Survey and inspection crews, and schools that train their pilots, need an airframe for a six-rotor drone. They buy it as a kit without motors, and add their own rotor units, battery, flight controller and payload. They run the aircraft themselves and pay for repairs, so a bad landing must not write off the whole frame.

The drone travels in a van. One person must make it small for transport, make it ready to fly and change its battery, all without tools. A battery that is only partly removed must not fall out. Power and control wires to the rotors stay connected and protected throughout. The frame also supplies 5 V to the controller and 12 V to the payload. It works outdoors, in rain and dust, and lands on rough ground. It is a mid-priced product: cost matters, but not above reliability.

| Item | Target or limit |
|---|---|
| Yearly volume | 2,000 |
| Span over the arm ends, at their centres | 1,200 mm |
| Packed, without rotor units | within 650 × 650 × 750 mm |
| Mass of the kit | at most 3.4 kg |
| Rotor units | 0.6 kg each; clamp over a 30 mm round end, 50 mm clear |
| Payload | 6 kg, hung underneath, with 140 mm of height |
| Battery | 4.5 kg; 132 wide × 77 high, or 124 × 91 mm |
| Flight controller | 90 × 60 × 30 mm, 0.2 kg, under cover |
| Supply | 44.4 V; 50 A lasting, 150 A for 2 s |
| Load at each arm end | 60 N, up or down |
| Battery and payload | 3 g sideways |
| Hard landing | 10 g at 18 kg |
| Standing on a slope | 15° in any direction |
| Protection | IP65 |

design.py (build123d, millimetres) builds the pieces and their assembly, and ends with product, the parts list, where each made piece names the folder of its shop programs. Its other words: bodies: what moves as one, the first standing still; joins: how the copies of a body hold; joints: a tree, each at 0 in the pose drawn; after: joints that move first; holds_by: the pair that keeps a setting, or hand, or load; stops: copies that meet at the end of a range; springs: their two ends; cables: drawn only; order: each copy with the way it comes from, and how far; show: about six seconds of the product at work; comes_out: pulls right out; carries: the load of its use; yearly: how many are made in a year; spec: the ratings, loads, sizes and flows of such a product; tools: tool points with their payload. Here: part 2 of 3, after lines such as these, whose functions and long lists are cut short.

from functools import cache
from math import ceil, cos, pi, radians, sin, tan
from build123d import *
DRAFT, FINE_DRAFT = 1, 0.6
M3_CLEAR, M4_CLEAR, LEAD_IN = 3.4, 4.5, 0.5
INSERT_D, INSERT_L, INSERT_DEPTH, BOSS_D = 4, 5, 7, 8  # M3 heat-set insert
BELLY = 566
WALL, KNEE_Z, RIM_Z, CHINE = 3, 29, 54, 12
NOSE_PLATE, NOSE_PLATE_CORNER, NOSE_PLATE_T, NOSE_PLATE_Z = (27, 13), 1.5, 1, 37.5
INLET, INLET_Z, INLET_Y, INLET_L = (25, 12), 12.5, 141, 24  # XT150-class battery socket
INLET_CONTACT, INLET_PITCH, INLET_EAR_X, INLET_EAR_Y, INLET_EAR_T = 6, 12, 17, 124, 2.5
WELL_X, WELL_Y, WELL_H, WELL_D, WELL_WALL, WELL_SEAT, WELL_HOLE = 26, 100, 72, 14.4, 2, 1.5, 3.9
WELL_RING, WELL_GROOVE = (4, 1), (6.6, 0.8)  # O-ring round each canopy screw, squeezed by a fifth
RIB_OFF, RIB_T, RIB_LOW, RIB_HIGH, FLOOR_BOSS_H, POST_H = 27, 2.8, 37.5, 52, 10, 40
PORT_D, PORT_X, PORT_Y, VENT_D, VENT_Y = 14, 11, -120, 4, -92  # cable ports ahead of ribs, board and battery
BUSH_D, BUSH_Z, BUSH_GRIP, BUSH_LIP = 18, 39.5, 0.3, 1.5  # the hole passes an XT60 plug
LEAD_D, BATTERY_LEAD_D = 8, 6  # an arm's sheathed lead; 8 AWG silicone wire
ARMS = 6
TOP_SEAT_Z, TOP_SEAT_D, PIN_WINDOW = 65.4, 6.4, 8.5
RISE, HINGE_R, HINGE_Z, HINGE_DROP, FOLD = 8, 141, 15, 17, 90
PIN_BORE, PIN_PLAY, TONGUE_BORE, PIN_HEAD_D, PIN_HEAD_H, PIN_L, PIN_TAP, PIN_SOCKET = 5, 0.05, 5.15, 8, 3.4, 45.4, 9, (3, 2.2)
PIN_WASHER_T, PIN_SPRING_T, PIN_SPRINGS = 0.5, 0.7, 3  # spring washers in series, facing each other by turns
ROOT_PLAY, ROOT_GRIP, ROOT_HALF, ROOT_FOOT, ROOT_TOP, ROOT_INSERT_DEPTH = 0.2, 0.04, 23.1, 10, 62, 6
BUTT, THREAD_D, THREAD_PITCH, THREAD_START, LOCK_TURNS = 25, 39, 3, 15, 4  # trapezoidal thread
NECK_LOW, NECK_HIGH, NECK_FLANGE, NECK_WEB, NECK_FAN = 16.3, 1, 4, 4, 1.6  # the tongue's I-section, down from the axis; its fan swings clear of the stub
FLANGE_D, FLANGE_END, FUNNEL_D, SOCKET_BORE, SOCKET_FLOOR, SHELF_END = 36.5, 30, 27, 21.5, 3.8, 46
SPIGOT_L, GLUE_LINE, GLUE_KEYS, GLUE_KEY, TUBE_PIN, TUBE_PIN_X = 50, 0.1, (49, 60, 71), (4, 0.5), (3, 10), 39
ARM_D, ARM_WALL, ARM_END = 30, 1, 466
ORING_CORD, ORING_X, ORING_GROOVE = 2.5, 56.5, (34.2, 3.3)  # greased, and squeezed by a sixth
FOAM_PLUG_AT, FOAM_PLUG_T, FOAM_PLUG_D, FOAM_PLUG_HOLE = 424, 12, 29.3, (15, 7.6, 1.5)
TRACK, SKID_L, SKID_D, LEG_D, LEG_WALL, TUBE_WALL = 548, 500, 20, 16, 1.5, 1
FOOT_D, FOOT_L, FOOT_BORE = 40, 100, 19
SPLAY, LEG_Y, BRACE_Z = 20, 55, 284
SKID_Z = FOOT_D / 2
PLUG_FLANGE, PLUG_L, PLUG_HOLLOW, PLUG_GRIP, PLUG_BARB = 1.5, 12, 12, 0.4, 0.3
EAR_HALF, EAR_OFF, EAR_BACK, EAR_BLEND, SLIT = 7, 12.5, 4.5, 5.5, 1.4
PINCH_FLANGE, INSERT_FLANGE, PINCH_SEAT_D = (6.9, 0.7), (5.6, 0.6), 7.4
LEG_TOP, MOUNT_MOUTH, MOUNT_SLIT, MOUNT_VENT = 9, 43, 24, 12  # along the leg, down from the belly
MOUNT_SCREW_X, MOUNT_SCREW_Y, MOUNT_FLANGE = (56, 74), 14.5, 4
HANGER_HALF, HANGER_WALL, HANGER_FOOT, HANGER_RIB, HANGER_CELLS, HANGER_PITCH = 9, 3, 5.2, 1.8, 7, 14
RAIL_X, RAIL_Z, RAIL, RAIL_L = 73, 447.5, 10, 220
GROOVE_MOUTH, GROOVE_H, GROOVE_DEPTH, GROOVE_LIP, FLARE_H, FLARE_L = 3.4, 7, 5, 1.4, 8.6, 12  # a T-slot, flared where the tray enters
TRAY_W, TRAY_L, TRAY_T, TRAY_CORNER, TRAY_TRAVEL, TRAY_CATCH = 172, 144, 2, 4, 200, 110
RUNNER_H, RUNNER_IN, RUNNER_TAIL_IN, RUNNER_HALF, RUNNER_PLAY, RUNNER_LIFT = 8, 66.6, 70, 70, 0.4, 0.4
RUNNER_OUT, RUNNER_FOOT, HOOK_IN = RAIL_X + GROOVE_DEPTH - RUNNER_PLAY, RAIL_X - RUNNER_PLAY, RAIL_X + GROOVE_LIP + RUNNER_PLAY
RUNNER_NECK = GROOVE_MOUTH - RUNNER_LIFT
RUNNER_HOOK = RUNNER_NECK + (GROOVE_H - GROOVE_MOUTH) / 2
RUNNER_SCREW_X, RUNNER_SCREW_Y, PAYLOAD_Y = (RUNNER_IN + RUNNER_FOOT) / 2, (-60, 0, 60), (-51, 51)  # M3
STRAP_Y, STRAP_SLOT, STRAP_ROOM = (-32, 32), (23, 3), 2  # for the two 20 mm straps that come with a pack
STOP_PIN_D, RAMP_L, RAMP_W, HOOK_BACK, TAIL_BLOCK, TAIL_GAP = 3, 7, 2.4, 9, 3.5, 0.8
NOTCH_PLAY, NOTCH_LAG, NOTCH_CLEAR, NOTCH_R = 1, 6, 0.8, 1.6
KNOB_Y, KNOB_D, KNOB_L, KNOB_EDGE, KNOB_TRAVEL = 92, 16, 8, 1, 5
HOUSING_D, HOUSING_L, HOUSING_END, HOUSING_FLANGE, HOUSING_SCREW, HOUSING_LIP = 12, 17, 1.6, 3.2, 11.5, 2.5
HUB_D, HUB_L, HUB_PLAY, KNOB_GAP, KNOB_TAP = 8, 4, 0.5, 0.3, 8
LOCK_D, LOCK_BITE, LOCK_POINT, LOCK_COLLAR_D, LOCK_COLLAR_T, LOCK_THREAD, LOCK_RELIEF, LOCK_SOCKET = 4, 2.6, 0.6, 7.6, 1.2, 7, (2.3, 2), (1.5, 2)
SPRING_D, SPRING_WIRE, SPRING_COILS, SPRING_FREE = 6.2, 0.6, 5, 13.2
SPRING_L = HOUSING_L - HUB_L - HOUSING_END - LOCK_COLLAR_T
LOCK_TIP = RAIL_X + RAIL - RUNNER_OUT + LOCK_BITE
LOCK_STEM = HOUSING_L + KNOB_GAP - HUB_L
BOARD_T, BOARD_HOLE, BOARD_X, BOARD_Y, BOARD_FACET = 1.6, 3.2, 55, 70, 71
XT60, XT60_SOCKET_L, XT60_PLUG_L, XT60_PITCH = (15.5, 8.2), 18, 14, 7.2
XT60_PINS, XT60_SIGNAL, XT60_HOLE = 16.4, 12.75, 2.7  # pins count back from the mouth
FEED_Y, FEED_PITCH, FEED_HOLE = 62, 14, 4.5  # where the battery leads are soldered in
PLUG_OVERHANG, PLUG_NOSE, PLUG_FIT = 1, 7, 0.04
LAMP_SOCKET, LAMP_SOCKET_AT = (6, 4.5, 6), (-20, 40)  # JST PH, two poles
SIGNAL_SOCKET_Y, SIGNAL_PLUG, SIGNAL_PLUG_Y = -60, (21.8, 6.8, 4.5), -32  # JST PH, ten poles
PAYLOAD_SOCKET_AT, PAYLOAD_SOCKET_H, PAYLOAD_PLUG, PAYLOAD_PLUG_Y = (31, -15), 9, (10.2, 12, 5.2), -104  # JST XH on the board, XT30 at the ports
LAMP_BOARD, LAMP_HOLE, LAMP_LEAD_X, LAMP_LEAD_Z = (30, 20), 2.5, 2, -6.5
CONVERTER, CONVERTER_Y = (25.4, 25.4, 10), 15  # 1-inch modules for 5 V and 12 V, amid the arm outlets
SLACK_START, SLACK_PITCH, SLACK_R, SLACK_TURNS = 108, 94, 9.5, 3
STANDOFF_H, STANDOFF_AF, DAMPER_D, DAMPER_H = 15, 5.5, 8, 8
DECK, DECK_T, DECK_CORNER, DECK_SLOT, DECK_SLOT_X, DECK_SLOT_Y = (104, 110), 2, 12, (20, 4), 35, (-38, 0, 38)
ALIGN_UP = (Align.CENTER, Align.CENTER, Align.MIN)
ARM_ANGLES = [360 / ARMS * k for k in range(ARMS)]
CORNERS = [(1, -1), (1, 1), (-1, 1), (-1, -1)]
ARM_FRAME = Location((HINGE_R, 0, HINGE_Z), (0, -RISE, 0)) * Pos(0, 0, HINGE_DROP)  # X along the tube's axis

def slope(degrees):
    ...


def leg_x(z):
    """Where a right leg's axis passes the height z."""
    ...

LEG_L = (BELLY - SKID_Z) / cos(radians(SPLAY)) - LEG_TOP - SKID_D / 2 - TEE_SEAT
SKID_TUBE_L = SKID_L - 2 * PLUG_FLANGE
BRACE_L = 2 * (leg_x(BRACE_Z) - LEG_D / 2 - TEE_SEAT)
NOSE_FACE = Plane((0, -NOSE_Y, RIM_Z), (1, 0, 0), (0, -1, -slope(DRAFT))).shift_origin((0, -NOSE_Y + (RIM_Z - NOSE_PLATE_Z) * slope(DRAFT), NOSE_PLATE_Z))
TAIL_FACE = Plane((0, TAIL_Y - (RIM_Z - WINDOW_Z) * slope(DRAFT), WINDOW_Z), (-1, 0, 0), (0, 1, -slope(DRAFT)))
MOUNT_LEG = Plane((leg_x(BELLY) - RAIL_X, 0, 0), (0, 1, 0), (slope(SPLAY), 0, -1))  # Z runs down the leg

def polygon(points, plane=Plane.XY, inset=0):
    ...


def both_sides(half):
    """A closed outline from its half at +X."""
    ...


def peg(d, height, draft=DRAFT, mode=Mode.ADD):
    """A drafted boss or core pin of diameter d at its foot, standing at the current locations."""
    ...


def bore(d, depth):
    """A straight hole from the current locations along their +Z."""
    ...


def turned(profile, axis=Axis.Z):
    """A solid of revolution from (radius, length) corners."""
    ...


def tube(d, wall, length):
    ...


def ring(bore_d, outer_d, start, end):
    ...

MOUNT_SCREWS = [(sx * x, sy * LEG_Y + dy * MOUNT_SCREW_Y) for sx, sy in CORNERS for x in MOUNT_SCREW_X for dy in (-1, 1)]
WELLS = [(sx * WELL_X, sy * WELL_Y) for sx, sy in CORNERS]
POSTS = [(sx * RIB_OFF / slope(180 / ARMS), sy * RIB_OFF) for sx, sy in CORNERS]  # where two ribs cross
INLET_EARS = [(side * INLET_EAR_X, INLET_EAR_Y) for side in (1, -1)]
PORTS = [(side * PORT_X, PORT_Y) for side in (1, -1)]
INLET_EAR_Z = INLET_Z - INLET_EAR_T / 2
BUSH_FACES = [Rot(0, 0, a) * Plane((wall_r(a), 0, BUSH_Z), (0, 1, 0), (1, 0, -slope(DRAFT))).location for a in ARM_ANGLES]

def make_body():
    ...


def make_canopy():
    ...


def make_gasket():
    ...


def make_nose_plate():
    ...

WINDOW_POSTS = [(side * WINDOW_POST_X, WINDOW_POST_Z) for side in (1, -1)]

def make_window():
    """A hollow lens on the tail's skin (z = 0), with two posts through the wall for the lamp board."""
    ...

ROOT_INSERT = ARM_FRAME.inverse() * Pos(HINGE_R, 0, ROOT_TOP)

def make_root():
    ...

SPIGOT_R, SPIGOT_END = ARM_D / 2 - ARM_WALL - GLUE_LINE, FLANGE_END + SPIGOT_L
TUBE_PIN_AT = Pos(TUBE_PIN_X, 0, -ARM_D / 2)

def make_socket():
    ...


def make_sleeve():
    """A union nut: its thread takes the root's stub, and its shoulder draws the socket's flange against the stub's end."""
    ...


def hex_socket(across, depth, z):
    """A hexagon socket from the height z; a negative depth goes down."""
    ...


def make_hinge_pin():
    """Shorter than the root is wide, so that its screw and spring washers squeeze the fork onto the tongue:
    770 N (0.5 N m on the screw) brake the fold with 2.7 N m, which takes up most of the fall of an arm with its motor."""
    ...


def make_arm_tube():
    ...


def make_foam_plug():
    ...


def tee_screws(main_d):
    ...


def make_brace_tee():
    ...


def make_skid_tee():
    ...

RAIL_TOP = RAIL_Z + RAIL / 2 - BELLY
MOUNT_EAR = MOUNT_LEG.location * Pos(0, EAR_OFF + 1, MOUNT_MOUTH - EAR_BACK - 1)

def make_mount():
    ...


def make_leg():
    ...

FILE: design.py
def make_brace():
    return tube(LEG_D, TUBE_WALL, BRACE_L)


def make_skid():
    return tube(SKID_D, TUBE_WALL, SKID_TUBE_L)


def make_foot():
    return tube(FOOT_D, (FOOT_D - FOOT_BORE) / 2, FOOT_L)


def make_skid_plug():
    """Two barbs hold it in the tube."""
    grip, hollow = SKID_D / 2 - TUBE_WALL + PLUG_GRIP / 2, PLUG_HOLLOW / 2
    barbs = [p for z in (-2, -6) for p in ((grip, z), (grip + PLUG_BARB, z - 0.5), (grip, z - 2.5))]
    return turned([(hollow, PLUG_FLANGE), (SKID_D / 2, PLUG_FLANGE), (SKID_D / 2, 0), (grip, 0), *barbs, (grip - 1, -PLUG_L),
                   (0, -PLUG_L), (0, 2.5 - PLUG_L), (hollow - 0.3, 2.5 - PLUG_L)])


# ---------------------------------------------------------------- battery tray
RAIL_HALF = [(GROOVE_DEPTH, GROOVE_H / 2), (GROOVE_LIP, GROOVE_H / 2), (GROOVE_LIP, GROOVE_MOUTH / 2), (0, GROOVE_MOUTH / 2), (0, RAIL / 2), (RAIL, RAIL / 2)]
RAIL_SECTION = [*RAIL_HALF, *[(x, -z) for x, z in reversed(RAIL_HALF)]]
STOP_PIN_Y = -RUNNER_HALF - STOP_PIN_D / 2
RAIL_THREADS = [(-LEG_Y, 4), (LEG_Y, 4), (KNOB_Y - HOUSING_SCREW, 3), (KNOB_Y + HOUSING_SCREW, 3)]  # M4 and M3
RAIL_BORES = [(KNOB_Y, LOCK_D + 0.2), (STOP_PIN_Y, STOP_PIN_D)]
FLARE = [(RAIL_L / 2, FLARE_H / 2), (RAIL_L / 2 - FLARE_L, GROOVE_MOUTH / 2)]


def make_rail():
    """Along Y, with its T-slot toward -X; turned over, it serves the left side."""
    with BuildPart() as part:
        extrude(polygon(RAIL_SECTION, Plane.XZ), RAIL_L / 2, both=True)
        extrude(polygon([*FLARE, *[(y, -z) for y, z in reversed(FLARE)]], Plane.YZ), GROOVE_DEPTH, dir=(1, 0, 0), mode=Mode.SUBTRACT)
        for y, d in (*RAIL_THREADS, *RAIL_BORES):
            with Locations(Location((GROOVE_DEPTH, y, 0), (0, 90, 0))):
                bore(d, RAIL)
    return part.part


TRAY_SCREWS = [(side * RUNNER_SCREW_X, y) for side in (1, -1) for y in RUNNER_SCREW_Y]
PAYLOAD_HOLES = [(side * RUNNER_SCREW_X, y) for side in (1, -1) for y in PAYLOAD_Y]
STRAP_SLOTS = [(side * (RUNNER_IN + STRAP_ROOM - STRAP_SLOT[1] / 2), y) for side in (1, -1) for y in STRAP_Y]


def make_tray():
    """The pack's straps pass it at the runners' feet, inside the rails; a payload is screwed on from below."""
    with BuildPart() as part:
        with BuildSketch():
            RectangleRounded(TRAY_W, TRAY_L, TRAY_CORNER)
            with Locations(*TRAY_SCREWS, *PAYLOAD_HOLES):
                Circle(M3_CLEAR / 2, mode=Mode.SUBTRACT)
            with Locations(*STRAP_SLOTS):
                SlotOverall(*STRAP_SLOT, rotation=90, mode=Mode.SUBTRACT)
        extrude(amount=TRAY_T)
    return part.part


def runner_outline(side):
    """A runner from above, as if on the right. Neither lock pin can be left out: the right one holds the tray at home and again
    when it is half drawn; the left one lags, so that one hand frees them in turn. The block on the tail can't enter a rail."""
    floor, half, end = RUNNER_OUT - LOCK_BITE - NOTCH_CLEAR, LOCK_D / 2 + NOTCH_PLAY, RAIL_L / 2 + TAIL_GAP
    latch, catch = KNOB_Y - half - NOTCH_LAG * (side < 0), KNOB_Y - LOCK_D / 2 - TRAY_CATCH
    safety = [(RUNNER_OUT, catch), (floor, catch), (floor, catch + 2 * half), (RUNNER_OUT, catch + 2 * half + RAMP_L)] * (side > 0)
    rooms = [(RUNNER_IN + dx, y + dy * STRAP_SLOT[0] / 2 + dy * (STRAP_ROOM - dx)) for y in reversed(STRAP_Y) for dx, dy in ((0, 1), (STRAP_ROOM, 1), (STRAP_ROOM, -1), (0, -1))]
    corners = [(RUNNER_IN, -RUNNER_HALF), (RUNNER_OUT - RAMP_W, -RUNNER_HALF), (RUNNER_OUT, RAMP_L - RUNNER_HALF), *safety,
               (RUNNER_OUT, latch), (floor, latch), (floor, KNOB_Y + half), (RUNNER_OUT, KNOB_Y + half),
               (RUNNER_OUT, end), (RUNNER_OUT + TAIL_BLOCK, end), (RUNNER_OUT + TAIL_BLOCK, end + TAIL_BLOCK), (RUNNER_TAIL_IN, end + TAIL_BLOCK),
               (RUNNER_TAIL_IN, RUNNER_HALF + RUNNER_TAIL_IN - RUNNER_IN), (RUNNER_IN, RUNNER_HALF), *rooms]
    return [(x - RUNNER_SCREW_X, y) for x, y in corners]


# What is open under the neck: the way of the rail's lip, which widens at the nose between the tapered foot and the pointed hook
LIP_WAY = [(x - RUNNER_SCREW_X, y) for x, y in [
    (RUNNER_FOOT - RAMP_W, -RUNNER_HALF - 2), (RUNNER_FOOT - RAMP_W, -RUNNER_HALF), (RUNNER_FOOT, RAMP_L - RUNNER_HALF), (RUNNER_FOOT, RAIL_L / 2 + 2 * TAIL_BLOCK),
    (HOOK_IN, RAIL_L / 2 + 2 * TAIL_BLOCK), (HOOK_IN, HOOK_BACK + 5 - RUNNER_HALF), (RUNNER_OUT - 1, HOOK_BACK - RUNNER_HALF), (RUNNER_OUT + 2, HOOK_BACK - RUNNER_HALF), (RUNNER_OUT + 2, -RUNNER_HALF - 2)]]


def runner(side):
    """Stands on the tray (z = 0). Its neck rides on a rail's lower lip, and its hook behind that lip ties the two rails together."""
    corners = [Vector(p) for p in runner_outline(side)]
    inner = [b for a, b, c in zip([corners[-1], *corners], corners, [*corners[1:], corners[0]]) if (b - a).cross(c - b).Z < 0]
    with BuildPart() as part:
        with BuildSketch() as outline:
            Polygon(*corners, align=None)
            fillet([outline.vertices().sort_by_distance(p)[0] for p in inner], NOTCH_R)
        extrude(amount=RUNNER_H)
        with Locations((RUNNER_FOOT - RUNNER_SCREW_X, 0)):
            Box(RAIL, 2 * RAIL_L, RUNNER_H - RUNNER_HOOK, align=(Align.MIN, Align.CENTER, Align.MIN), mode=Mode.SUBTRACT)
        with Locations((0, RUNNER_HALF)):
            Box(RAIL, RAIL_L, RUNNER_H - RUNNER_HOOK, align=(Align.CENTER, Align.MIN, Align.MIN), mode=Mode.SUBTRACT)
        extrude(polygon(LIP_WAY), RUNNER_H - RUNNER_NECK, dir=(0, 0, 1), mode=Mode.SUBTRACT)
        with Locations(*[(0, y) for y in (*RUNNER_SCREW_Y, *PAYLOAD_Y)]):  # M3
            bore(3, RUNNER_H)
    return part.part


def make_right_runner():
    return runner(1)


def make_left_runner():
    with BuildPart() as part:
        add(mirror(runner(-1), Plane.YZ, mode=Mode.PRIVATE))
    return part.part


def make_knob_housing():
    """Stands on the rail's outer face (z = 0); a lip over the rail's top (+Y) clocks it."""
    stop = LOCK_COLLAR_T + KNOB_TRAVEL
    with BuildPart() as part:
        with BuildSketch():
            SlotCenterToCenter(2 * HOUSING_SCREW, RAIL - 1)
        extrude(amount=HOUSING_FLANGE, taper=DRAFT)
        with BuildSketch():
            Rectangle(HOUSING_D + 2, RAIL / 2 + HOUSING_LIP, align=(Align.CENTER, Align.MIN))
        extrude(amount=HOUSING_FLANGE, taper=DRAFT)
        peg(HOUSING_D, HOUSING_L)
        with BuildSketch():
            with Locations((0, RAIL / 2)):
                Rectangle(HOUSING_D + 2, HOUSING_LIP, align=(Align.CENTER, Align.MIN))
        extrude(amount=-RAIL + 1, taper=FINE_DRAFT)
        peg(LOCK_COLLAR_D + 0.4, stop, FINE_DRAFT, Mode.SUBTRACT)
        peg(SPRING_D + 0.7, LOCK_COLLAR_T + SPRING_L, FINE_DRAFT, Mode.SUBTRACT)
        with Locations((0, 0, HOUSING_L - HUB_L)):
            peg(HUB_D + HUB_PLAY, HUB_L, -FINE_DRAFT, Mode.SUBTRACT)
        bore(LOCK_D + 0.25, HOUSING_L)
        with Locations((HOUSING_SCREW, 0), (-HOUSING_SCREW, 0)):
            bore(M3_CLEAR, HOUSING_FLANGE)
    return part.part


def make_lock_pin():
    """Its collar rests on the rail's outer face (z = 0); the far end is threaded M3, and a key in its tip screws it into the knob."""
    r, collar, relief, end = LOCK_D / 2, LOCK_COLLAR_D / 2, LOCK_RELIEF[0] / 2, LOCK_STEM + LOCK_THREAD
    with BuildPart() as part:
        add(turned([(0, -LOCK_TIP), (r - LOCK_POINT, -LOCK_TIP), (r, LOCK_POINT - LOCK_TIP), (r, 0), (collar, 0), (collar, LOCK_COLLAR_T), (r, LOCK_COLLAR_T), (r, LOCK_STEM),
                    (relief, LOCK_STEM), (relief, LOCK_STEM + LOCK_RELIEF[1]), (1.5, LOCK_STEM + LOCK_RELIEF[1]), (1.5, end - 0.3), (1.2, end), (0, end)]))
        hex_socket(*LOCK_SOCKET, -LOCK_TIP)
        with Locations((0, 0, -LOCK_TIP)):
            bore(LOCK_SOCKET[0], LOCK_SOCKET[1] + 0.5)
    return part.part


def make_knob():
    with BuildPart() as part:
        with Locations((0, 0, HUB_L)):
            Cylinder(KNOB_D / 2, KNOB_L, align=ALIGN_UP)
        chamfer(part.edges().filter_by(GeomType.CIRCLE), KNOB_EDGE)
        Cylinder(HUB_D / 2, HUB_L, align=ALIGN_UP)
        bore(3, KNOB_TAP)  # M3
        bore(2.5, KNOB_TAP + 1.5)
    return part.part


def make_spring():
    return tube(SPRING_D, SPRING_WIRE, SPRING_L)


# ---------------------------------------------------------------- electrics
OUTLET_R = [(BOARD_FACET if a % 180 else BOARD_X) + PLUG_OVERHANG for a in ARM_ANGLES]


def board_outline(inset=0):
    """An edge square to each arm, and one to nose and tail."""
    x, y, facet, turn = BOARD_X - inset, BOARD_Y - inset, BOARD_FACET - inset, radians(360 / ARMS)
    end, side = (facet - y * sin(turn)) / cos(turn), (facet - x * cos(turn)) / sin(turn)
    return both_sides([(end, -y), (x, -side), (x, side), (end, y)])


def make_grommet():
    """Seals an arm's lead in the wall and grips its sheath; its lip lies inside the body (z = 0), its bead outside."""
    r, hole = BUSH_D / 2 + BUSH_GRIP, LEAD_D / 2 - BUSH_GRIP
    return turned([(hole + 0.6, -BUSH_LIP), (hole + 1.8, -BUSH_LIP), (hole + 2, WALL - 1), (r - 2.2, WALL - 1), (r - 2, -BUSH_LIP), (r + 1.2, -BUSH_LIP), (r + 1.2, 0),
                   (r, 0), (r, WALL), (r + 0.4, WALL + 0.3), (r - 0.5, WALL + BUSH_LIP), (hole, WALL + BUSH_LIP), (hole + 0.1, 0.5 - BUSH_LIP)])


def make_power_board():
    with BuildPart() as part:
        extrude(polygon(board_outline()), BOARD_T)
        with Locations(*POSTS):
            bore(BOARD_HOLE, BOARD_T)
        with Locations(*[Rot(0, 0, a) * Pos(r - XT60_PINS, 0) for a, r in zip(ARM_ANGLES, OUTLET_R)]), GridLocations(0, XT60_PITCH, 1, 2):
            bore(XT60_HOLE, BOARD_T)
        with BuildSketch():
            with Locations(*[Rot(0, 0, a) * Pos(r - XT60_SIGNAL, 0) for a, r in zip(ARM_ANGLES, OUTLET_R)]):
                SlotOverall(2, 1, rotation=90)
        extrude(amount=BOARD_T, mode=Mode.SUBTRACT)
        with Locations((0, FEED_Y)), GridLocations(FEED_PITCH, 0, 2, 1):
            bore(FEED_HOLE, BOARD_T)
    return part.part


def make_lamp_board():
    with BuildPart() as part:
        Box(*LAMP_BOARD, BOARD_T, align=ALIGN_UP)
        with Locations(*WINDOW_POSTS):
            bore(LAMP_HOLE, BOARD_T)
    return part.part


DECK_SLOTS = [(side * DECK_SLOT_X, y) for side in (1, -1) for y in DECK_SLOT_Y]


def make_avionics_plate():
    """Carries the buyer's flight controller, with slots for straps."""
    with BuildPart() as part:
        with BuildSketch():
            RectangleRounded(*DECK, DECK_CORNER)
            with Locations(*DECK_SLOTS):
                SlotOverall(*DECK_SLOT, rotation=90, mode=Mode.SUBTRACT)
            with Locations(*POSTS):
                Circle(M3_CLEAR / 2, mode=Mode.SUBTRACT)
        extrude(amount=DECK_T)
    return part.part


# ---------------------------------------------------------------- bought parts
def button_screw(d, length):
    """ISO 7380."""
    head, high = 1.9 * d, 0.55 * d
    with BuildPart() as part:
        with BuildSketch(Plane.XZ):
            with BuildLine():
                Polyline((0.38 * d, high), (0, high), (0, -length), (d / 2, -length), (d / 2, 0), (head / 2, 0), (head / 2, 0.15 * high))
                RadiusArc((head / 2, 0.15 * high), (0.38 * d, high), -d)
            make_face()
        revolve(axis=Axis.Z)
        hex_socket(2 * d / 3, -0.6 * high, high)
    return part.part


def make_pinch_screw():
    """ISO 7380-2, with its flange."""
    with BuildPart() as part:
        add(button_screw(3, 2 * EAR_HALF))
        add(ring(4, PINCH_FLANGE[0], 0, PINCH_FLANGE[1]))
    return part.part


def make_pinch_insert():
    """Its flange bears on the ear's outer face, so the screw can't draw it through."""
    return turned([(1.5, -INSERT_L), (INSERT_D / 2, -INSERT_L), (INSERT_D / 2, 0), (INSERT_FLANGE[0] / 2, 0), (INSERT_FLANGE[0] / 2, INSERT_FLANGE[1]), (1.5, INSERT_FLANGE[1])])


def spring_pin(d, length):
    return ring(0.6 * d, d + 0.04, 0, length)


def tapping_screw(d, length):
    head, high = 1.9 * d, 0.83 * d
    return turned([(0, high), (0.33 * head, high), (head / 2, 0.55 * high), (head / 2, 0), (d / 2, 0), (d / 2, 0.8 * d - length), (0.1 * d, -length), (0, -length)])


def o_ring(bore_d, cord):
    with BuildPart() as part:
        Torus((bore_d + cord) / 2, cord / 2)
    return part.part


def make_standoff():
    with BuildPart() as part:
        with BuildSketch():
            RegularPolygon(STANDOFF_AF / 2, 6, major_radius=False)
        extrude(amount=STANDOFF_H)
        Cylinder(1.5, 6, align=(Align.CENTER, Align.CENTER, Align.MAX))
        with Locations((0, 0, STANDOFF_H - 8)):
            bore(3, 8)
    return part.part


def make_damper():
    """A rubber bobbin with a stud and a nut, between a standoff and the avionics plate."""
    with BuildPart() as part:
        Cylinder(DAMPER_D / 2, DAMPER_H, align=ALIGN_UP)
        Cylinder(1.5, 6, align=(Align.CENTER, Align.CENTER, Align.MAX))
        with Locations((0, 0, DAMPER_H - 5)):
            bore(3, 5)
    return part.part


def make_port_blank():
    """A blanking plug with a bead that snaps in behind the floor."""
    r = PORT_D / 2 + BUSH_GRIP
    return turned([(0, -1.5), (r + 1.7, -1.5), (r + 1.7, 0), (r, 0), (r, WALL), (r + 0.6, WALL + 0.2), (r - 0.5, WALL + 1.5), (r - 2.3, WALL + 1.5), (r - 2.3, 0), (0, 0)])


def make_vent():
    with BuildPart() as part:
        Cylinder(5, 0.4, align=ALIGN_UP)
    return part.part


def connector(size, start, end, shroud=None, nose=False):
    """A two-pole housing along Z: with a shroud that opens at that z, or with a nose that enters one at z = 0."""
    with BuildPart() as part:
        with BuildSketch(Plane.XY.offset(start)):
            RectangleRounded(*size, 1.5)
        extrude(amount=end - start)
        if nose or shroud is not None:
            with BuildSketch(Plane.XY.offset(shroud or 0)) as key:
                Rectangle(*[side - 2 + nose * PLUG_FIT for side in size])
                chamfer(key.vertices().group_by(Axis.X)[0], 2)
            extrude(amount=-PLUG_NOSE, mode=Mode.ADD if nose else Mode.SUBTRACT)
    return part.part


def make_battery_socket():
    """With mounting ears; its face is at z = 0."""
    with BuildPart() as part:
        add(connector(INLET, -INLET_L, 0, shroud=0))
        with Locations(*[(side * INLET_PITCH / 2, 0, -PLUG_NOSE) for side in (1, -1)]):
            Cylinder(INLET_CONTACT / 2, PLUG_NOSE - 1, align=ALIGN_UP)
        with BuildSketch(Plane.XZ.offset(-INLET_EAR_T / 2)):
            with Locations((0, INLET_EAR_Y - INLET_Y)):
                SlotCenterToCenter(2 * INLET_EAR_X, 7)
                with Locations((INLET_EAR_X, 0), (-INLET_EAR_X, 0)):
                    Circle(1.6, mode=Mode.SUBTRACT)
        extrude(amount=INLET_EAR_T)
    return part.part


def small_plug(size):
    with BuildPart() as part:
        Box(*size, align=ALIGN_UP)
    return part.part


# ---------------------------------------------------------------- where the copies stand
FLIP, Z_TO_X = Rot(180, 0, 0), Plane.YZ.location
BODY = Pos(0, 0, BELLY)
SPOKES = [BODY * Rot(0, 0, a) for a in ARM_ANGLES]
ARM_PLACES = [spoke * ARM_FRAME for spoke in SPOKES]
HINGES = [arm * Location((0, 0, -HINGE_DROP), (-90 if a % 180 == 120 else 90, 0, 0)) for arm, a in zip(ARM_PLACES, ARM_ANGLES)]  # Z toward the pin's head, on the four slanting arms away from nose and tail
SIDES = {1: Rot(0, 0, 0), -1: Rot(0, 0, 180)}
MOUNTS = [Pos(0, sy * LEG_Y, BELLY) * SIDES[sx] * Pos(RAIL_X, 0, 0) for sx, sy in CORNERS]
BRACE_TEES = [Pos(0, sy * LEG_Y, BRACE_Z) * SIDES[sx] * Location((leg_x(BRACE_Z), 0, 0), (0, 0, 180)) for sx, sy in CORNERS]
SKID_TEES = [Pos(0, sy * LEG_Y, SKID_Z) * SIDES[sx] * Plane((TRACK / 2, 0, 0), (-slope(SPLAY), 0, 1), (0, -1, 0)).location for sx, sy in CORNERS]
SKID_ENDS = [Location((sx * TRACK / 2, sy * SKID_L / 2, SKID_Z), (-sy * 90, 0, 0)) for sx, sy in CORNERS]  # Z outward
RAILS = [Location((side * RAIL_X, 0, RAIL_Z), (0, 90 - side * 90, 0)) for side in (1, -1)]
KNOBS = [Plane((side * (RAIL_X + RAIL), KNOB_Y, RAIL_Z), (0, side, 0), (side, 0, 0)).location for side in (1, -1)]  # Z outward
TRAY_Z = RAIL_Z + RUNNER_NECK / 2 - RUNNER_H - TRAY_T
TAIL = BODY * TAIL_FACE.location
BOARD = BODY * Pos(0, 0, POST_H)
DECK_Z = POST_H + BOARD_T + STANDOFF_H + DAMPER_H
OUTLETS = [spoke * Pos(r, 0, POST_H + BOARD_T + XT60[1] / 2) * Z_TO_X for spoke, r in zip(SPOKES, OUTLET_R)]
BATTERY_SOCKET = BODY * Location((0, INLET_Y, INLET_Z), (-90, 0, 0))
LAMP_OUTLET = BOARD * Pos(*LAMP_SOCKET_AT, BOARD_T)
PAYLOAD_END = BODY * Pos(PORT_X, PAYLOAD_PLUG_Y, WALL)
SIGNAL_END = BODY * Pos(0, SIGNAL_PLUG_Y, DECK_Z + DECK_T)


def pinch(place, toward):
    """A pinch screw's axis across a piece's slit: Z runs from the insert to the head, which looks that way."""
    across = Location((0, 0, 0), place.orientation) * Pos(0, 1, 0)
    return place * Rot(-90 if across.position.dot(Vector(toward)) > 0 else 90, 0, 0)


PINCHES = [*[pinch(m * Pos(MOUNT_EAR.position), (0, 1, 0)) for m in MOUNTS],
           *[pinch(t * Pos(p), (0, sy, 0)) for t, (sx, sy) in zip(BRACE_TEES, CORNERS) for p in tee_screws(LEG_D)],
           *[pinch(t * Pos(p), (sx, 0, 0)) for t, (sx, sy) in zip(SKID_TEES, CORNERS) for p in tee_screws(SKID_D)]]

if __name__ == "__main__":
    root, socket, sleeve, hinge_pin, arm_tube, foam_plug = make_root(), make_socket(), make_sleeve(), make_hinge_pin(), make_arm_tube(), make_foam_plug()
    mount, brace_tee, skid_tee, leg, brace, skid, foot, skid_plug = make_mount(), make_brace_tee(), make_skid_tee(), make_leg(), make_brace(), make_skid(), make_foot(), make_skid_plug()
    rail, housing, lock_pin, spring, knob = make_rail(), make_knob_housing(), make_lock_pin(), make_spring(), make_knob()
    m3x6, m3x8, m3x10, m4x10 = button_screw(3, 6), button_screw(3, 8), button_screw(3, 10), button_screw(4, 10)
    insert, pinch_insert, pinch_screw, damper = ring(3, INSERT_D, -INSERT_L, 0), make_pinch_insert(), make_pinch_screw(), make_damper()
    washer, spring_washer = ring(3.2, PIN_HEAD_D, 0, PIN_WASHER_T), ring(3.2, 7, 0, PIN_SPRING_T)
    oring, well_ring, grommet, blank, standoff = o_ring(ARM_D, ORING_CORD), o_ring(*WELL_RING), make_grommet(), make_port_blank(), make_standoff()
    lamp_screw, socket_screw = tapping_screw(2.2, 6.5), tapping_screw(2.9, 9.5)
    stop_pin, tube_pin = spring_pin(STOP_PIN_D, RAIL), spring_pin(*TUBE_PIN)
    outlet, lead_plug = connector(XT60, -XT60_SOCKET_L, 0, shroud=0), connector(XT60, 0, XT60_PLUG_L, nose=True)
    motor_socket = connector(XT60, -2, XT60_PLUG_L, shroud=XT60_PLUG_L)

    assembly = Compound(children=[
        BODY * make_body(),  # Body-1
        BODY * make_canopy(),  # Canopy-1
        BODY * Pos(0, 0, RIM_Z) * make_gasket(),  # Canopy gasket-1
        *[BODY * Pos(x, y, WELL_H - WELL_SEAT) * FLIP * insert for x, y in WELLS],  # Canopy insert
        *[BODY * Pos(x, y, WELL_H - WELL_SEAT - WALL) * FLIP * m3x8 for x, y in WELLS],  # Canopy screw
        *[BODY * Pos(x, y, WELL_H - WELL_SEAT - WELL_GROOVE[1] / 2) * well_ring for x, y in WELLS],  # Canopy screw O-ring
        BODY * NOSE_FACE.offset(-NOSE_PLATE_T).location * make_nose_plate(),  # Nose plate-1
        TAIL * make_window(),  # Status window-1
        TAIL * Pos(0, 0, -WALL - BOARD_T) * make_lamp_board(),  # Lamp board-1
        *[TAIL * Pos(x, y, -WALL - BOARD_T) * FLIP * lamp_screw for x, y in WINDOW_POSTS],  # Lamp screw
        BATTERY_SOCKET * make_battery_socket(),  # Battery socket-1
        *[BODY * Pos(x, y, INLET_EAR_Z + INLET_EAR_T) * socket_screw for x, y in INLET_EARS],  # Battery socket screw
        *[BODY * face * grommet for face in BUSH_FACES],  # Wire grommet
        *[BODY * Pos(x, y) * blank for x, y in PORTS],  # Port blank
        BODY * Pos(0, VENT_Y, WALL) * make_vent(),  # Vent membrane-1
        *[BODY * Pos(x, y, POST_H) * insert for x, y in POSTS],  # Post insert
        BOARD * make_power_board(),  # Power board-1
        *[place * outlet for place in OUTLETS],  # Arm outlet
        *[place * lead_plug for place in OUTLETS],  # Arm plug
        LAMP_OUTLET * small_plug(LAMP_SOCKET),  # Lamp connector-1
        BOARD * Pos(0, CONVERTER_Y, BOARD_T) * small_plug(CONVERTER),  # Controller converter-1
        BOARD * Pos(0, -CONVERTER_Y, BOARD_T) * small_plug(CONVERTER),  # Payload converter-1
        *[BOARD * Pos(x, y, BOARD_T) * standoff for x, y in POSTS],  # Standoff
        *[BOARD * Pos(x, y, BOARD_T + STANDOFF_H) * damper for x, y in POSTS],  # Damper
        BODY * Pos(0, 0, DECK_Z) * make_avionics_plate(),  # Avionics plate-1
        *[BODY * Pos(x, y, DECK_Z + DECK_T) * m3x6 for x, y in POSTS],  # Avionics screw
        SIGNAL_END * small_plug(SIGNAL_PLUG),  # Controller plug-1
        PAYLOAD_END * small_plug(PAYLOAD_PLUG),  # Payload socket-1
        *[arm * root for arm in ARM_PLACES],  # Arm root
        *[arm * ROOT_INSERT * insert for arm in ARM_PLACES],  # Root insert
        *[spoke * Pos(HINGE_R, 0, TOP_SEAT_Z) * m3x8 for spoke in SPOKES],  # Root screw
        *[hinge * Pos(0, 0, ROOT_HALF) * hinge_pin for hinge in HINGES],  # Hinge pin
        *[hinge * FLIP * Pos(0, 0, ROOT_HALF) * washer for hinge in HINGES],  # Pin washer
        *[hinge * FLIP * Pos(0, 0, ROOT_HALF + PIN_WASHER_T + n * PIN_SPRING_T) * spring_washer for hinge in HINGES for n in range(PIN_SPRINGS)],  # Pin spring washer

        *[hinge * FLIP * Pos(0, 0, ROOT_HALF + PIN_WASHER_T + PIN_SPRINGS * PIN_SPRING_T) * m3x10 for hinge in HINGES],  # Pin screw with thread lock
        *[arm * socket for arm in ARM_PLACES],  # Tube socket
        *[arm * Pos(FLANGE_END, 0, 0) * Z_TO_X * arm_tube for arm in ARM_PLACES],  # Arm tube
        *[arm * TUBE_PIN_AT * Pos(0, 0, 0.1) * tube_pin for arm in ARM_PLACES],  # Tube pin
        *[arm * Pos(ORING_X, 0, 0) * Z_TO_X * oring for arm in ARM_PLACES],  # Sleeve O-ring
        *[arm * sleeve for arm in ARM_PLACES],  # Lock sleeve
        *[arm * Pos(FOAM_PLUG_AT, 0, 0) * Z_TO_X * foam_plug for arm in ARM_PLACES],  # Foam plug
        *[arm * Pos(FOAM_PLUG_AT, 0, 0) * Z_TO_X * motor_socket for arm in ARM_PLACES],  # Motor socket
        *[BODY * Pos(x, y) * FLIP * insert for x, y in MOUNT_SCREWS],  # Floor insert
        *[place * mount for place in MOUNTS],  # Leg mount
        *[BODY * Pos(x, y, -MOUNT_FLANGE) * FLIP * m3x10 for x, y in MOUNT_SCREWS],  # Mount screw
        *[place * MOUNT_LEG.offset(LEG_TOP).location * leg for place in MOUNTS],  # Leg
        *[place * brace_tee for place in BRACE_TEES],  # Brace tee
        *[Pos(-BRACE_L / 2, side * LEG_Y, BRACE_Z) * Z_TO_X * brace for side in (-1, 1)],  # Brace
        *[place * skid_tee for place in SKID_TEES],  # Skid tee
        *[Location((side * TRACK / 2, SKID_L / 2 - PLUG_FLANGE, SKID_Z), (90, 0, 0)) * skid for side in (1, -1)],  # Skid
        *[place * FLIP * Pos(0, 0, EAR_HALF) * pinch_insert for place in PINCHES],  # Pinch insert
        *[place * Pos(0, 0, EAR_HALF) * pinch_screw for place in PINCHES],  # Pinch screw
        *[end * Pos(0, 0, -PLUG_FLANGE) * skid_plug for end in SKID_ENDS],  # Skid plug
        *[end * Pos(0, 0, -FOOT_L) * foot for end in SKID_ENDS],  # Foam foot
        *[place * rail for place in RAILS],  # Rail
        *[place * Pos(0, STOP_PIN_Y, 0) * Z_TO_X * stop_pin for place in RAILS],  # Stop pin
        *[place * Pos(RAIL + HANGER_FOOT + 0.2, 0, RAIL_TOP - RAIL / 2) * Z_TO_X * m4x10 for place in MOUNTS],  # Rail screw
        Pos(0, 0, TRAY_Z) * make_tray(),  # Battery tray-1
        Pos(RUNNER_SCREW_X, 0, TRAY_Z + TRAY_T) * make_right_runner(),  # Right runner-1
        Pos(-RUNNER_SCREW_X, 0, TRAY_Z + TRAY_T) * make_left_runner(),  # Left runner-1
        *[Pos(x, y, TRAY_Z) * FLIP * m3x8 for x, y in TRAY_SCREWS],  # Runner screw
        *[place * housing for place in KNOBS],  # Knob housing
        *[place * Pos(x, 0, HOUSING_FLANGE) * m3x8 for place in KNOBS for x in (-HOUSING_SCREW, HOUSING_SCREW)],  # Housing screw
        *[place * lock_pin for place in KNOBS],  # Lock pin
        *[place * Pos(0, 0, LOCK_COLLAR_T) * spring for place in KNOBS],  # Lock spring
        *[place * Pos(0, 0, LOCK_STEM) * knob for place in KNOBS],  # Knob
    ])


# ---------------------------------------------------------------- the product
def copies(name, count, first=1):
    return [f"{name}-{k}" for k in range(first, first + count)]


def point(place, x=0, y=0, z=0):
    return [round(v, 3) for v in (place * Pos(x, y, z)).position]


def way(place, x=0, y=0, z=0):
    return [round(v, 5) for v in (place * Pos(x, y, z)).position - place.position]


def put(names, direction, travel):
    return {"put": [names] if isinstance(names, str) else names, "from": direction, "travel": travel}


def made(folder, material, finish, **more):
    return {"folder": folder, "material": material, "finish": finish, **more}


def thread(male, d, pitch, start, end):
    return {"male": male, "d": d, "pitch": pitch, "from": start, "to": end}


UP, DOWN, REAR, FRONT = [0, 0, 1], [0, 0, -1], [0, 1, 0], [0, -1, 0]
NYLON, BLACK, ALUMINIUM = "PA6-GF30", "#2b2b2d plastic", "aluminium 6061-T6"
ANODISED = "#1f1f20 paint"
ARM_NUMBERS, LEG_NUMBERS, SIDE_NUMBERS = range(1, ARMS + 1), range(1, 5), (1, 2)
UNLOCKED = 360 * LOCK_TURNS


def black(standard):
    return {"bought": standard, "finish": "#1c1c1d paint"}


def plug(name, grams, finish="#f0b020 plastic"):
    return {"bought": name, "material": "PA6", "finish": finish, "grams": grams}


def carbon(d, wall, length):
    return {"bought": f"carbon fibre tube {d} x {d - 2 * wall:g}, roll-wrapped 3K twill, cut to {length:.1f}", "material": "carbon fibre", "finish": "#232324 plastic",
            "grams": round(pi * (d - wall) * wall * length * 0.00155)}


def slotted_pin(d, length):
    return {"bought": f"slotted spring pin ISO 8752, {d} x {length}, {d + 0.4} across when free", "material": "stainless steel 304", "finish": "stainless steel", "grams": 0.35}


def pinch_numbers(piece, k):
    """Which pinch screws belong to a mount or tee."""
    return {"Leg mount": [k], "Brace tee": range(3 * k + 2, 3 * k + 5), "Skid tee": range(3 * k + 14, 3 * k + 17)}[piece]


def pinch_steps(name, numbers, side, travel):
    return [put(f"{name}-{n}", way(PINCHES[n - 1], z=side), travel) for n in numbers]


def arm_steps(k):
    arm, hinge = ARM_PLACES[k - 1], HINGES[k - 1]
    out = way(arm, x=1)
    return [
        {"group": f"root {k}", "steps": [{"put": [f"Arm root-{k}"]}, put(f"Root insert-{k}", UP, 10)]},
        put(f"@root {k}", DOWN, 70), put(f"Root screw-{k}", UP, 15),
        {"group": f"arm {k}", "steps": [{"put": [f"Tube socket-{k}"]}, put(f"Arm tube-{k}", out, SPIGOT_L + 5), put(f"Tube pin-{k}", way(arm, z=-1), 15)]},
        put(f"@arm {k}", out, 40), put(f"Hinge pin-{k}", way(hinge, z=1), PIN_L + 6),
        {"group": f"pin screw {k}", "steps": [
            {"put": [f"Pin screw with thread lock-{k}"]}, *[put(f"Pin spring washer-{n}", way(hinge, z=1), 12) for n in range(PIN_SPRINGS * k, PIN_SPRINGS * (k - 1), -1)], put(f"Pin washer-{k}", way(hinge, z=1), 10)]},
        put(f"@pin screw {k}", way(hinge, z=-1), 14),
        {"group": f"sleeve {k}", "steps": [{"put": [f"Lock sleeve-{k}"]}, put(f"Sleeve O-ring-{k}", out, 10)]},
        {"put": [f"@sleeve {k}"], "path": [way(arm, x=LOCK_TURNS * THREAD_PITCH), way(arm, x=ARM_END)], "lead": THREAD_PITCH, "at": point(arm)},
        # the lead, with its plug and grommet on it, is pushed out through the straight arm; its socket is soldered on there, and pushed back in with the foam
        put(f"Wire grommet-{k}", way(BUSH_FACES[k - 1], z=-1), 10),
        {"group": f"lead end {k}", "steps": [{"put": [f"Foam plug-{k}"]}, put(f"Motor socket-{k}", out, 20)]}, put(f"@lead end {k}", out, 50)]


def tee_group(piece, k):
    return {"group": f"{piece.lower()} {k}", "steps": [{"put": [f"{piece}-{k}"]}, *pinch_steps("Pinch insert", pinch_numbers(piece, k), -1, 10)]}


def down_leg(k):
    return way(MOUNTS[k - 1] * MOUNT_LEG.location, z=1)


def brace_steps(brace, right, left):
    return [
        put(f"Leg-{right}", down_leg(right), 40), tee_group("Brace tee", right), tee_group("Brace tee", left),
        {"group": f"brace {brace}", "steps": [{"put": [f"Brace-{brace}"]}, put(f"@brace tee {right}", [1, 0, 0], 30), put(f"@brace tee {left}", [-1, 0, 0], 30)]},
        put(f"@brace {brace}", down_leg(right), 300), put(f"Leg-{left}", down_leg(left), LEG_L)]


def skid_steps(skid, legs):
    ends = [way(SKID_ENDS[k - 1], z=1) for k in legs]
    return [
        *[tee_group("Skid tee", k) for k in legs],
        {"group": f"skid {skid}", "steps": [
            {"put": [f"Skid-{skid}"]}, *[put(f"@skid tee {k}", end, SKID_L / 2) for k, end in zip(legs, ends)],
            *[put(f"Skid plug-{k}", end, 15) for k, end in zip(legs, ends)], *[put(f"Foam foot-{k}", end, FOOT_L + 5) for k, end in zip(legs, ends)]]},
        put(f"@skid {skid}", down_leg(legs[0]), 30)]


def knob_steps(k):
    out = way(KNOBS[k - 1], z=1)
    back = way(KNOBS[k - 1], z=-1)
    return [{"group": f"knob {k}", "steps": [{"put": [f"Knob-{k}"]}, put(f"Knob housing-{k}", back, 10), put(f"Lock spring-{k}", back, 25), put(f"Lock pin-{k}", back, 30)]},
            put(f"@knob {k}", out, 15), put(copies("Housing screw", 2, 2 * k - 1), out, 30)]


def arm_lead(k):
    """Two 14 AWG wires and a signal wire in one sheath, from the plug at the board through grommet and hinge to the motor's socket.
    Pushed back into the tube, it lies along the wall in a long wave with 50 mm of slack; a fold takes 35, and the stiff sheath feeds them back."""
    outlet, bush, arm, link = OUTLETS[k - 1], BODY * BUSH_FACES[k - 1], ARM_PLACES[k - 1], f"arm {k}"
    wave = [arm * Rot(90 * n, 0, 0) * Pos(SLACK_START + n * SLACK_PITCH / 4, 0, SLACK_R) for n in range(4 * SLACK_TURNS + 1)]
    above = LEAD_D / 2 + 1 - NECK_HIGH
    return {"d": LEAD_D, "finish": "black rubber", "through": [
        ["frame", point(outlet, z=XT60_PLUG_L), way(outlet, z=1)],
        ["frame", point(bush, z=-BUSH_LIP), way(bush, z=1)],
        ["frame", point(bush, z=WALL + BUSH_LIP), way(bush, z=1)],
        ["frame", point(arm, 14, 0, above + 1), way(arm, x=1)],
        *[[link, point(arm, x, 0, above), way(arm, x=1)] for x in (FLANGE_END + 4, SPIGOT_END - 10)],
        *[[link, point(place), way(place, x=SLACK_PITCH / 100, y=-2 * pi * SLACK_R / 100 * (0 < n < 4 * SLACK_TURNS))] for n, place in enumerate(wave)],
        [link, point(arm, FOAM_PLUG_AT - 2), way(arm, x=1)]]}


def battery_lead(side):
    """From the socket's back it rises and arches over into the board, with slack to lift the board out."""
    socket_y, bend = INLET_Y - INLET_L, (INLET_Y - INLET_L - FEED_Y) / 3
    x, top = side * FEED_PITCH / 2, POST_H + BOARD_T + 3
    return [["frame", point(BATTERY_SOCKET, side * INLET_PITCH / 2, 0, -INLET_L), [0, -1, 0]], ["frame", point(BODY, x, socket_y - bend, INLET_Z + bend), UP],
            ["frame", point(BODY, x, socket_y - bend, top), UP], ["frame", point(BODY, x, FEED_Y + bend, top + bend), [0, -1, 0]],
            ["frame", point(BODY, x, FEED_Y, top), DOWN], ["frame", point(BOARD, x, FEED_Y, BOARD_T), DOWN]]


product = {
    "name": "Folding hexacopter airframe, 1200 mm, without motors",
    "yearly": 2000,
    "pieces": {
        "Body": made("body", NYLON, BLACK),
        "Canopy": made("canopy", "PC-ABS", "#303033 plastic"),
        "Canopy gasket": made("canopy_gasket", "foam", "#111111 plastic"),
        "Nose plate": made("nose_plate", ALUMINIUM, "#77777a paint"),
        "Status window": made("status_window", "PC", "#3f9a45 plastic"),
        "Lamp board": made("lamp_board", "FR4", "green"),
        "Power board": made("power_board", "FR4", "black"),
        "Avionics plate": made("avionics_plate", "phenolic laminate", BLACK),
        "Arm root": made("arm_root", NYLON, BLACK),
        "Tube socket": made("tube_socket", NYLON, BLACK),
        "Lock sleeve": made("lock_sleeve", NYLON, "#333335 plastic"),
        "Hinge pin": made("hinge_pin", "stainless steel 420", "stainless steel"),
        "Foam plug": made("foam_plug", "foam", "#111111 plastic"),
        "Wire grommet": made("wire_grommet", "TPE", "#1a1a1a rubber"),
        "Leg mount": made("leg_mount", NYLON, BLACK),
        "Brace tee": made("brace_tee", NYLON, BLACK),
        "Skid tee": made("skid_tee", NYLON, BLACK),
        "Foam foot": made("foam_foot", "foam", "#262626 rubber"),
        "Skid plug": made("skid_plug", "TPE", "#1a1a1a rubber"),
        "Rail": made("rail", "aluminium 6063-T6", ANODISED),
        "Battery tray": made("battery_tray", ALUMINIUM, "#2f2f30 paint"),
        "Right runner": made("right_runner", "acetal (POM)", "#151515 plastic"),
        "Left runner": made("left_runner", "acetal (POM)", "#151515 plastic"),
        "Knob housing": made("knob_housing", NYLON, BLACK),
        "Lock pin": made("lock_pin", "stainless steel 303", "stainless steel", threads=[thread(True, 3, 0.5, [0, 0, LOCK_STEM + LOCK_THREAD], [0, 0, LOCK_STEM + LOCK_RELIEF[1]])]),
        "Lock spring": made("lock_spring", "stainless steel 304", "stainless steel"),
        "Knob": made("knob", ALUMINIUM, ANODISED, threads=[thread(False, 3, 0.5, [0, 0, 0], [0, 0, KNOB_TAP])]),
        "Arm tube": carbon(ARM_D, ARM_WALL, ARM_END - FLANGE_END),
        "Leg": carbon(LEG_D, LEG_WALL, LEG_L),
        "Brace": carbon(LEG_D, TUBE_WALL, BRACE_L),
        "Skid": carbon(SKID_D, TUBE_WALL, SKID_TUBE_L),
        "Battery socket": plug("two-pole panel socket with 6 mm contacts (XT150 class) and mounting ears, 60 A lasting, 150 A peak", 18),
        "Arm outlet": plug("XT60IPW board socket with signal pin, 30 A", 5),
        "Arm plug": plug("XT60I cable plug with signal pin, 30 A", 4),
        "Motor socket": plug("XT60I cable socket with signal pin, 30 A", 4, "black plastic"),
        "Lamp connector": plug("JST PH two-pole header with its plug", 0.4, "white plastic"),
        "Controller converter": plug("DC-DC converter module, 1 x 1 inch, 18 to 75 V in, 5 V out, at least 2 A", 17, "black plastic"),
        "Payload converter": plug("DC-DC converter module, 1 x 1 inch, 18 to 75 V in, 12 V out, at least 2 A", 17, "black plastic"),
        "Controller plug": plug("JST PH ten-pole plug, on the lead for the buyer's flight controller", 0.5, "white plastic"),
        "Payload socket": plug("XT30 cable socket, 15 A, on the lead for the buyer's payload", 1),
        "Port blank": {"bought": "EPDM blanking plug for a 14 hole", "material": "rubber EPDM", "finish": "black rubber", "grams": 0.9},
        "Vent membrane": {"bought": "self-adhesive vent membrane on a PET carrier, 10 mm", "material": "PET", "finish": "white plastic", "grams": 0.1},
        "Standoff": {"bought": f"hexagon standoff M3 x {STANDOFF_H}, male and female", "material": "aluminium 6061-T6", "finish": "aluminium", "grams": 1,
                     "threads": [thread(True, 3, 0.5, [0, 0, 0], [0, 0, -6]), thread(False, 3, 0.5, [0, 0, STANDOFF_H], [0, 0, STANDOFF_H - 8])]},
        "Damper": {"bought": f"rubber bobbin mount {DAMPER_D} x {DAMPER_H}, M3 stud and nut", "material": "rubber NR", "finish": "black rubber", "grams": 1.3,
                   "threads": [thread(True, 3, 0.5, [0, 0, 0], [0, 0, -6]), thread(False, 3, 0.5, [0, 0, DAMPER_H], [0, 0, DAMPER_H - 5])]},
        "Sleeve O-ring": {"bought": "ORING 30x2.5"},
        "Canopy screw O-ring": {"bought": "ORING 4x1"},
        "Pin washer": {"bought": f"shim washer 3.2 x {PIN_HEAD_D} x {PIN_WASHER_T}", "material": "stainless steel 304", "finish": "stainless steel", "grams": 0.17},
        "Pin spring washer": {"bought": "conical spring washer DIN 6796 M3, 0.85 high when free", "material": "stainless spring steel 301", "finish": "stainless steel", "grams": 0.15},
        "Stop pin": slotted_pin(STOP_PIN_D, RAIL),
        "Tube pin": slotted_pin(*TUBE_PIN),
        **{name: {"bought": "INSERT M3x5"} for name in ("Canopy insert", "Post insert", "Root insert", "Floor insert")},
        "Pinch insert": {"bought": "flanged heat-set insert M3 x 5, knurled, for a 4 hole", "material": "brass C360", "finish": "brass", "grams": 0.35,
                         "threads": [thread(False, 3, 0.5, [0, 0, INSERT_FLANGE[1]], [0, 0, -INSERT_L])]},
        # Machine screws have a nylon locking patch; pin screws and knobs are set with thread lock
        **{name: black("ISO7380 M3x8") for name in ("Canopy screw", "Housing screw", "Runner screw")},
        "Avionics screw": black("ISO7380 M3x6"),
        "Root screw": {"bought": "ISO7380 M3x8", "finish": "stainless steel"},
        "Pin screw with thread lock": {"bought": "ISO7380 M3x10", "finish": "stainless steel"},
        "Mount screw": black("ISO7380 M3x10"),
        "Pinch screw": black("flanged button head screw M3 x 14") | {"material": "bolt steel 23MnB4", "grams": 1, "threads": [thread(True, 3, 0.5, [0, 0, 0], [0, 0, -2 * EAR_HALF])]},
        "Rail screw": black("ISO7380 M4x10"),
        "Lamp screw": {"bought": "TAPPING 2.2x6.5"},
        "Battery socket screw": {"bought": "TAPPING 2.9x9.5"},
    },
    "bodies": {
        "frame": ["Body-1"],
        **{f"arm {k}": [f"{name}-{k}" for name in ("Tube socket", "Arm tube", "Tube pin", "Foam plug", "Motor socket")] for k in ARM_NUMBERS},
        **{f"sleeve {k}": [f"Lock sleeve-{k}", f"Sleeve O-ring-{k}"] for k in ARM_NUMBERS},
        "tray": ["Battery tray-1", "Right runner-1", "Left runner-1", *copies("Runner screw", 6)],
        **{f"knob {k}": [f"Lock pin-{k}", f"Knob-{k}"] for k in SIDE_NUMBERS},
    },
    "joins": [
        *[[name, "Body-1", "press"] for name in (*copies("Floor insert", 16), *copies("Post insert", 4), *copies("Wire grommet", ARMS), *copies("Port blank", 2))],
        *[[name, "Canopy-1", "press"] for name in copies("Canopy insert", 4)],
        # Window and battery socket lie in sealant and are screwed as well; membrane and gasket are self-adhesive
        *[[name, "Body-1", "glue"] for name in ("Nose plate-1", "Status window-1", "Vent membrane-1", "Canopy gasket-1", "Battery socket-1")],
        *[[name, "Power board-1", "solder"] for name in (*copies("Arm outlet", ARMS), "Lamp connector-1", "Controller converter-1", "Payload converter-1")],
        ["Controller plug-1", "Avionics plate-1", "rests"], ["Payload socket-1", "Body-1", "rests"],
        # The spigots are abraded and primed, and the tubes bonded with toughened epoxy
        *[[f"{a}-{k}", f"{b}-{k}", how] for k in ARM_NUMBERS for a, b, how in (
            ("Root insert", "Arm root", "press"), ("Arm tube", "Tube socket", "glue"), ("Tube pin", "Tube socket", "press"),
            ("Foam plug", "Arm tube", "press"), ("Motor socket", "Foam plug", "press"), ("Arm plug", "Arm outlet", "press"))],
        *[[f"Pinch insert-{n}", f"{piece}-{k}", "press"] for piece in ("Leg mount", "Brace tee", "Skid tee") for k in LEG_NUMBERS for n in pinch_numbers(piece, k)],
        *[[f"{piece}-{k}", f"Leg-{k}", "clamp"] for piece in ("Leg mount", "Brace tee", "Skid tee") for k in LEG_NUMBERS],
        *[[f"Brace tee-{k}", f"Brace-{1 if sy < 0 else 2}", "clamp"] for k, (sx, sy) in zip(LEG_NUMBERS, CORNERS)],
        *[[f"{piece}-{k}", f"Skid-{1 if sx > 0 else 2}", how] for k, (sx, sy) in zip(LEG_NUMBERS, CORNERS)
          for piece, how in (("Skid tee", "clamp"), ("Skid plug", "press"), ("Foam foot", "press"))],
        *[[f"Stop pin-{k}", f"Rail-{k}", "press"] for k in SIDE_NUMBERS],
    ],
    "joints": [
        *[{"name": f"fold {k}", "type": "hinge", "on": "frame", "moves": f"arm {k}", "at": point(HINGES[k - 1]), "axis": way(ARM_PLACES[k - 1], y=1),
           "range": [0, FOLD], "after": {f"lock {k}": UNLOCKED}, "holds_by": [f"Tube socket-{k}", f"Arm root-{k}"]} for k in ARM_NUMBERS],
        # A sleeve is carried by its arm and screws onto the root, which presses socket and root together; off the thread, it slides along the tube on its O-ring
        *[{"name": f"lock {k}", "type": "screw", "on": f"arm {k}", "moves": f"sleeve {k}", "at": point(ARM_PLACES[k - 1]), "axis": way(ARM_PLACES[k - 1], x=1),
           "pitch": THREAD_PITCH, "range": [0, UNLOCKED], "comes_out": True, "holds_by": [f"Sleeve O-ring-{k}", f"Arm tube-{k}"]} for k in ARM_NUMBERS],
        *[{"name": f"knob {k}", "type": "turn-slide", "on": "frame", "moves": f"knob {k}", "at": point(KNOBS[k - 1]), "axis": way(KNOBS[k - 1], z=1),
           "range": {"slide": [0, KNOB_TRAVEL]}} for k in SIDE_NUMBERS],
        {"name": "tray", "type": "slide", "on": "frame", "moves": "tray", "at": [0, 0, RAIL_Z], "axis": REAR, "range": [0, TRAY_TRAVEL], "comes_out": True,
         "after": {f"knob {k}.slide": KNOB_TRAVEL for k in SIDE_NUMBERS}, "holds_by": ["Lock pin-1", "Right runner-1"]},
    ],
    "stops": [
        *[{"joint": f"fold {k}", "at": at, "between": [f"Tube socket-{k}", f"Arm root-{k}"]} for k in ARM_NUMBERS for at in (0, FOLD)],
        *[{"joint": f"lock {k}", "at": 0, "between": [f"Lock sleeve-{k}", f"Tube socket-{k}"]} for k in ARM_NUMBERS],
        *[{"joint": f"knob {k}.slide", "at": at, "between": [f"Lock pin-{k}", f"{piece}-{k}"]} for k in SIDE_NUMBERS for at, piece in ((0, "Rail"), (KNOB_TRAVEL, "Knob housing"))],
        {"joint": "tray", "at": 0, "between": ["Right runner-1", "Stop pin-1"]},
    ],
    "springs": [{"copy": f"Lock spring-{k}", "from": [f"knob {k}", point(KNOBS[k - 1], z=LOCK_COLLAR_T)],
                 "to": ["frame", point(KNOBS[k - 1], z=LOCK_COLLAR_T + SPRING_L)]} for k in SIDE_NUMBERS],
    # Supply rails
    #   Battery, 12 cells, 44.4 V (50.4 V full), 50 A in hover, 150 A for two seconds: battery socket, and two 8 AWG leads soldered into the power board.
    #   As on such aircraft, the motors' rail has no fuse; the buyer's pack brings its own protection and an anti-spark plug.
    #   Each arm, battery voltage, 8.5 A in hover, 25 A for two seconds: arm outlet, two 14 AWG wires, motor socket; the signal wire
    #   beside them goes to the flight controller's header on the power board.
    #   5 V, 2 A, from the controller converter, behind a fuse and surge diodes on the power board: flight controller's header with its ten-core lead, and the lamp board by two 26 AWG wires.
    #   That header also gives the controller a twentieth of the battery's voltage, and takes its signal for the status lamp.
    #   12 V, 2 A, from the payload converter, protected likewise: payload header, whose two-core lead ends beside a port in the nose's floor, which its socket passes.
    # The frame has no motor, brake, encoder or stop button of its own.
    "cables": [
        *[arm_lead(k) for k in ARM_NUMBERS],
        *[{"d": BATTERY_LEAD_D, "finish": finish, "through": battery_lead(side)} for side, finish in ((1, "red rubber"), (-1, "black rubber"))],
        *[{"d": 1.2, "finish": finish, "through": [["frame", point(LAMP_OUTLET, side, 0, LAMP_SOCKET[2]), UP],
                                                   ["frame", point(LAMP_OUTLET, side + 4, 16, LAMP_SOCKET[2] + 7), REAR],
                                                   ["frame", point(BODY, side - 14, WELL_Y, RIM_Z - 6), REAR],
                                                   ["frame", point(TAIL, -LAMP_LEAD_X * side, LAMP_LEAD_Z, -WALL - BOARD_T), REAR]]}
          for side, finish in ((-1, "red rubber"), (1, "black rubber"))],
        {"d": 3, "finish": "black rubber", "through": [["frame", point(BOARD, 0, SIGNAL_SOCKET_Y, BOARD_T + LAMP_SOCKET[2]), UP],
                                                       ["frame", point(BODY, 0, SIGNAL_SOCKET_Y - 1, DECK_Z), UP],
                                                       ["frame", point(BODY, 0, SIGNAL_SOCKET_Y + 9, DECK_Z + 9), REAR],
                                                       ["frame", point(SIGNAL_END, 0, -SIGNAL_PLUG[1] / 2, SIGNAL_PLUG[2] / 2), REAR]]},
        {"d": 3, "finish": "black rubber", "through": [["frame", point(BOARD, *PAYLOAD_SOCKET_AT, BOARD_T + PAYLOAD_SOCKET_H), UP],
                                                       ["frame", point(BODY, PAYLOAD_SOCKET_AT[0], PAYLOAD_SOCKET_AT[1] - 10, DECK_Z - 4), FRONT],
                                                       ["frame", point(BODY, PORT_X + 5, -BOARD_Y, RIM_Z), FRONT],
                                                       ["frame", point(BODY, PORT_X, PAYLOAD_PLUG_Y + 6, POST_H - 10), DOWN],
                                                       ["frame", point(PAYLOAD_END, z=PAYLOAD_PLUG[2]), DOWN]]},
    ],
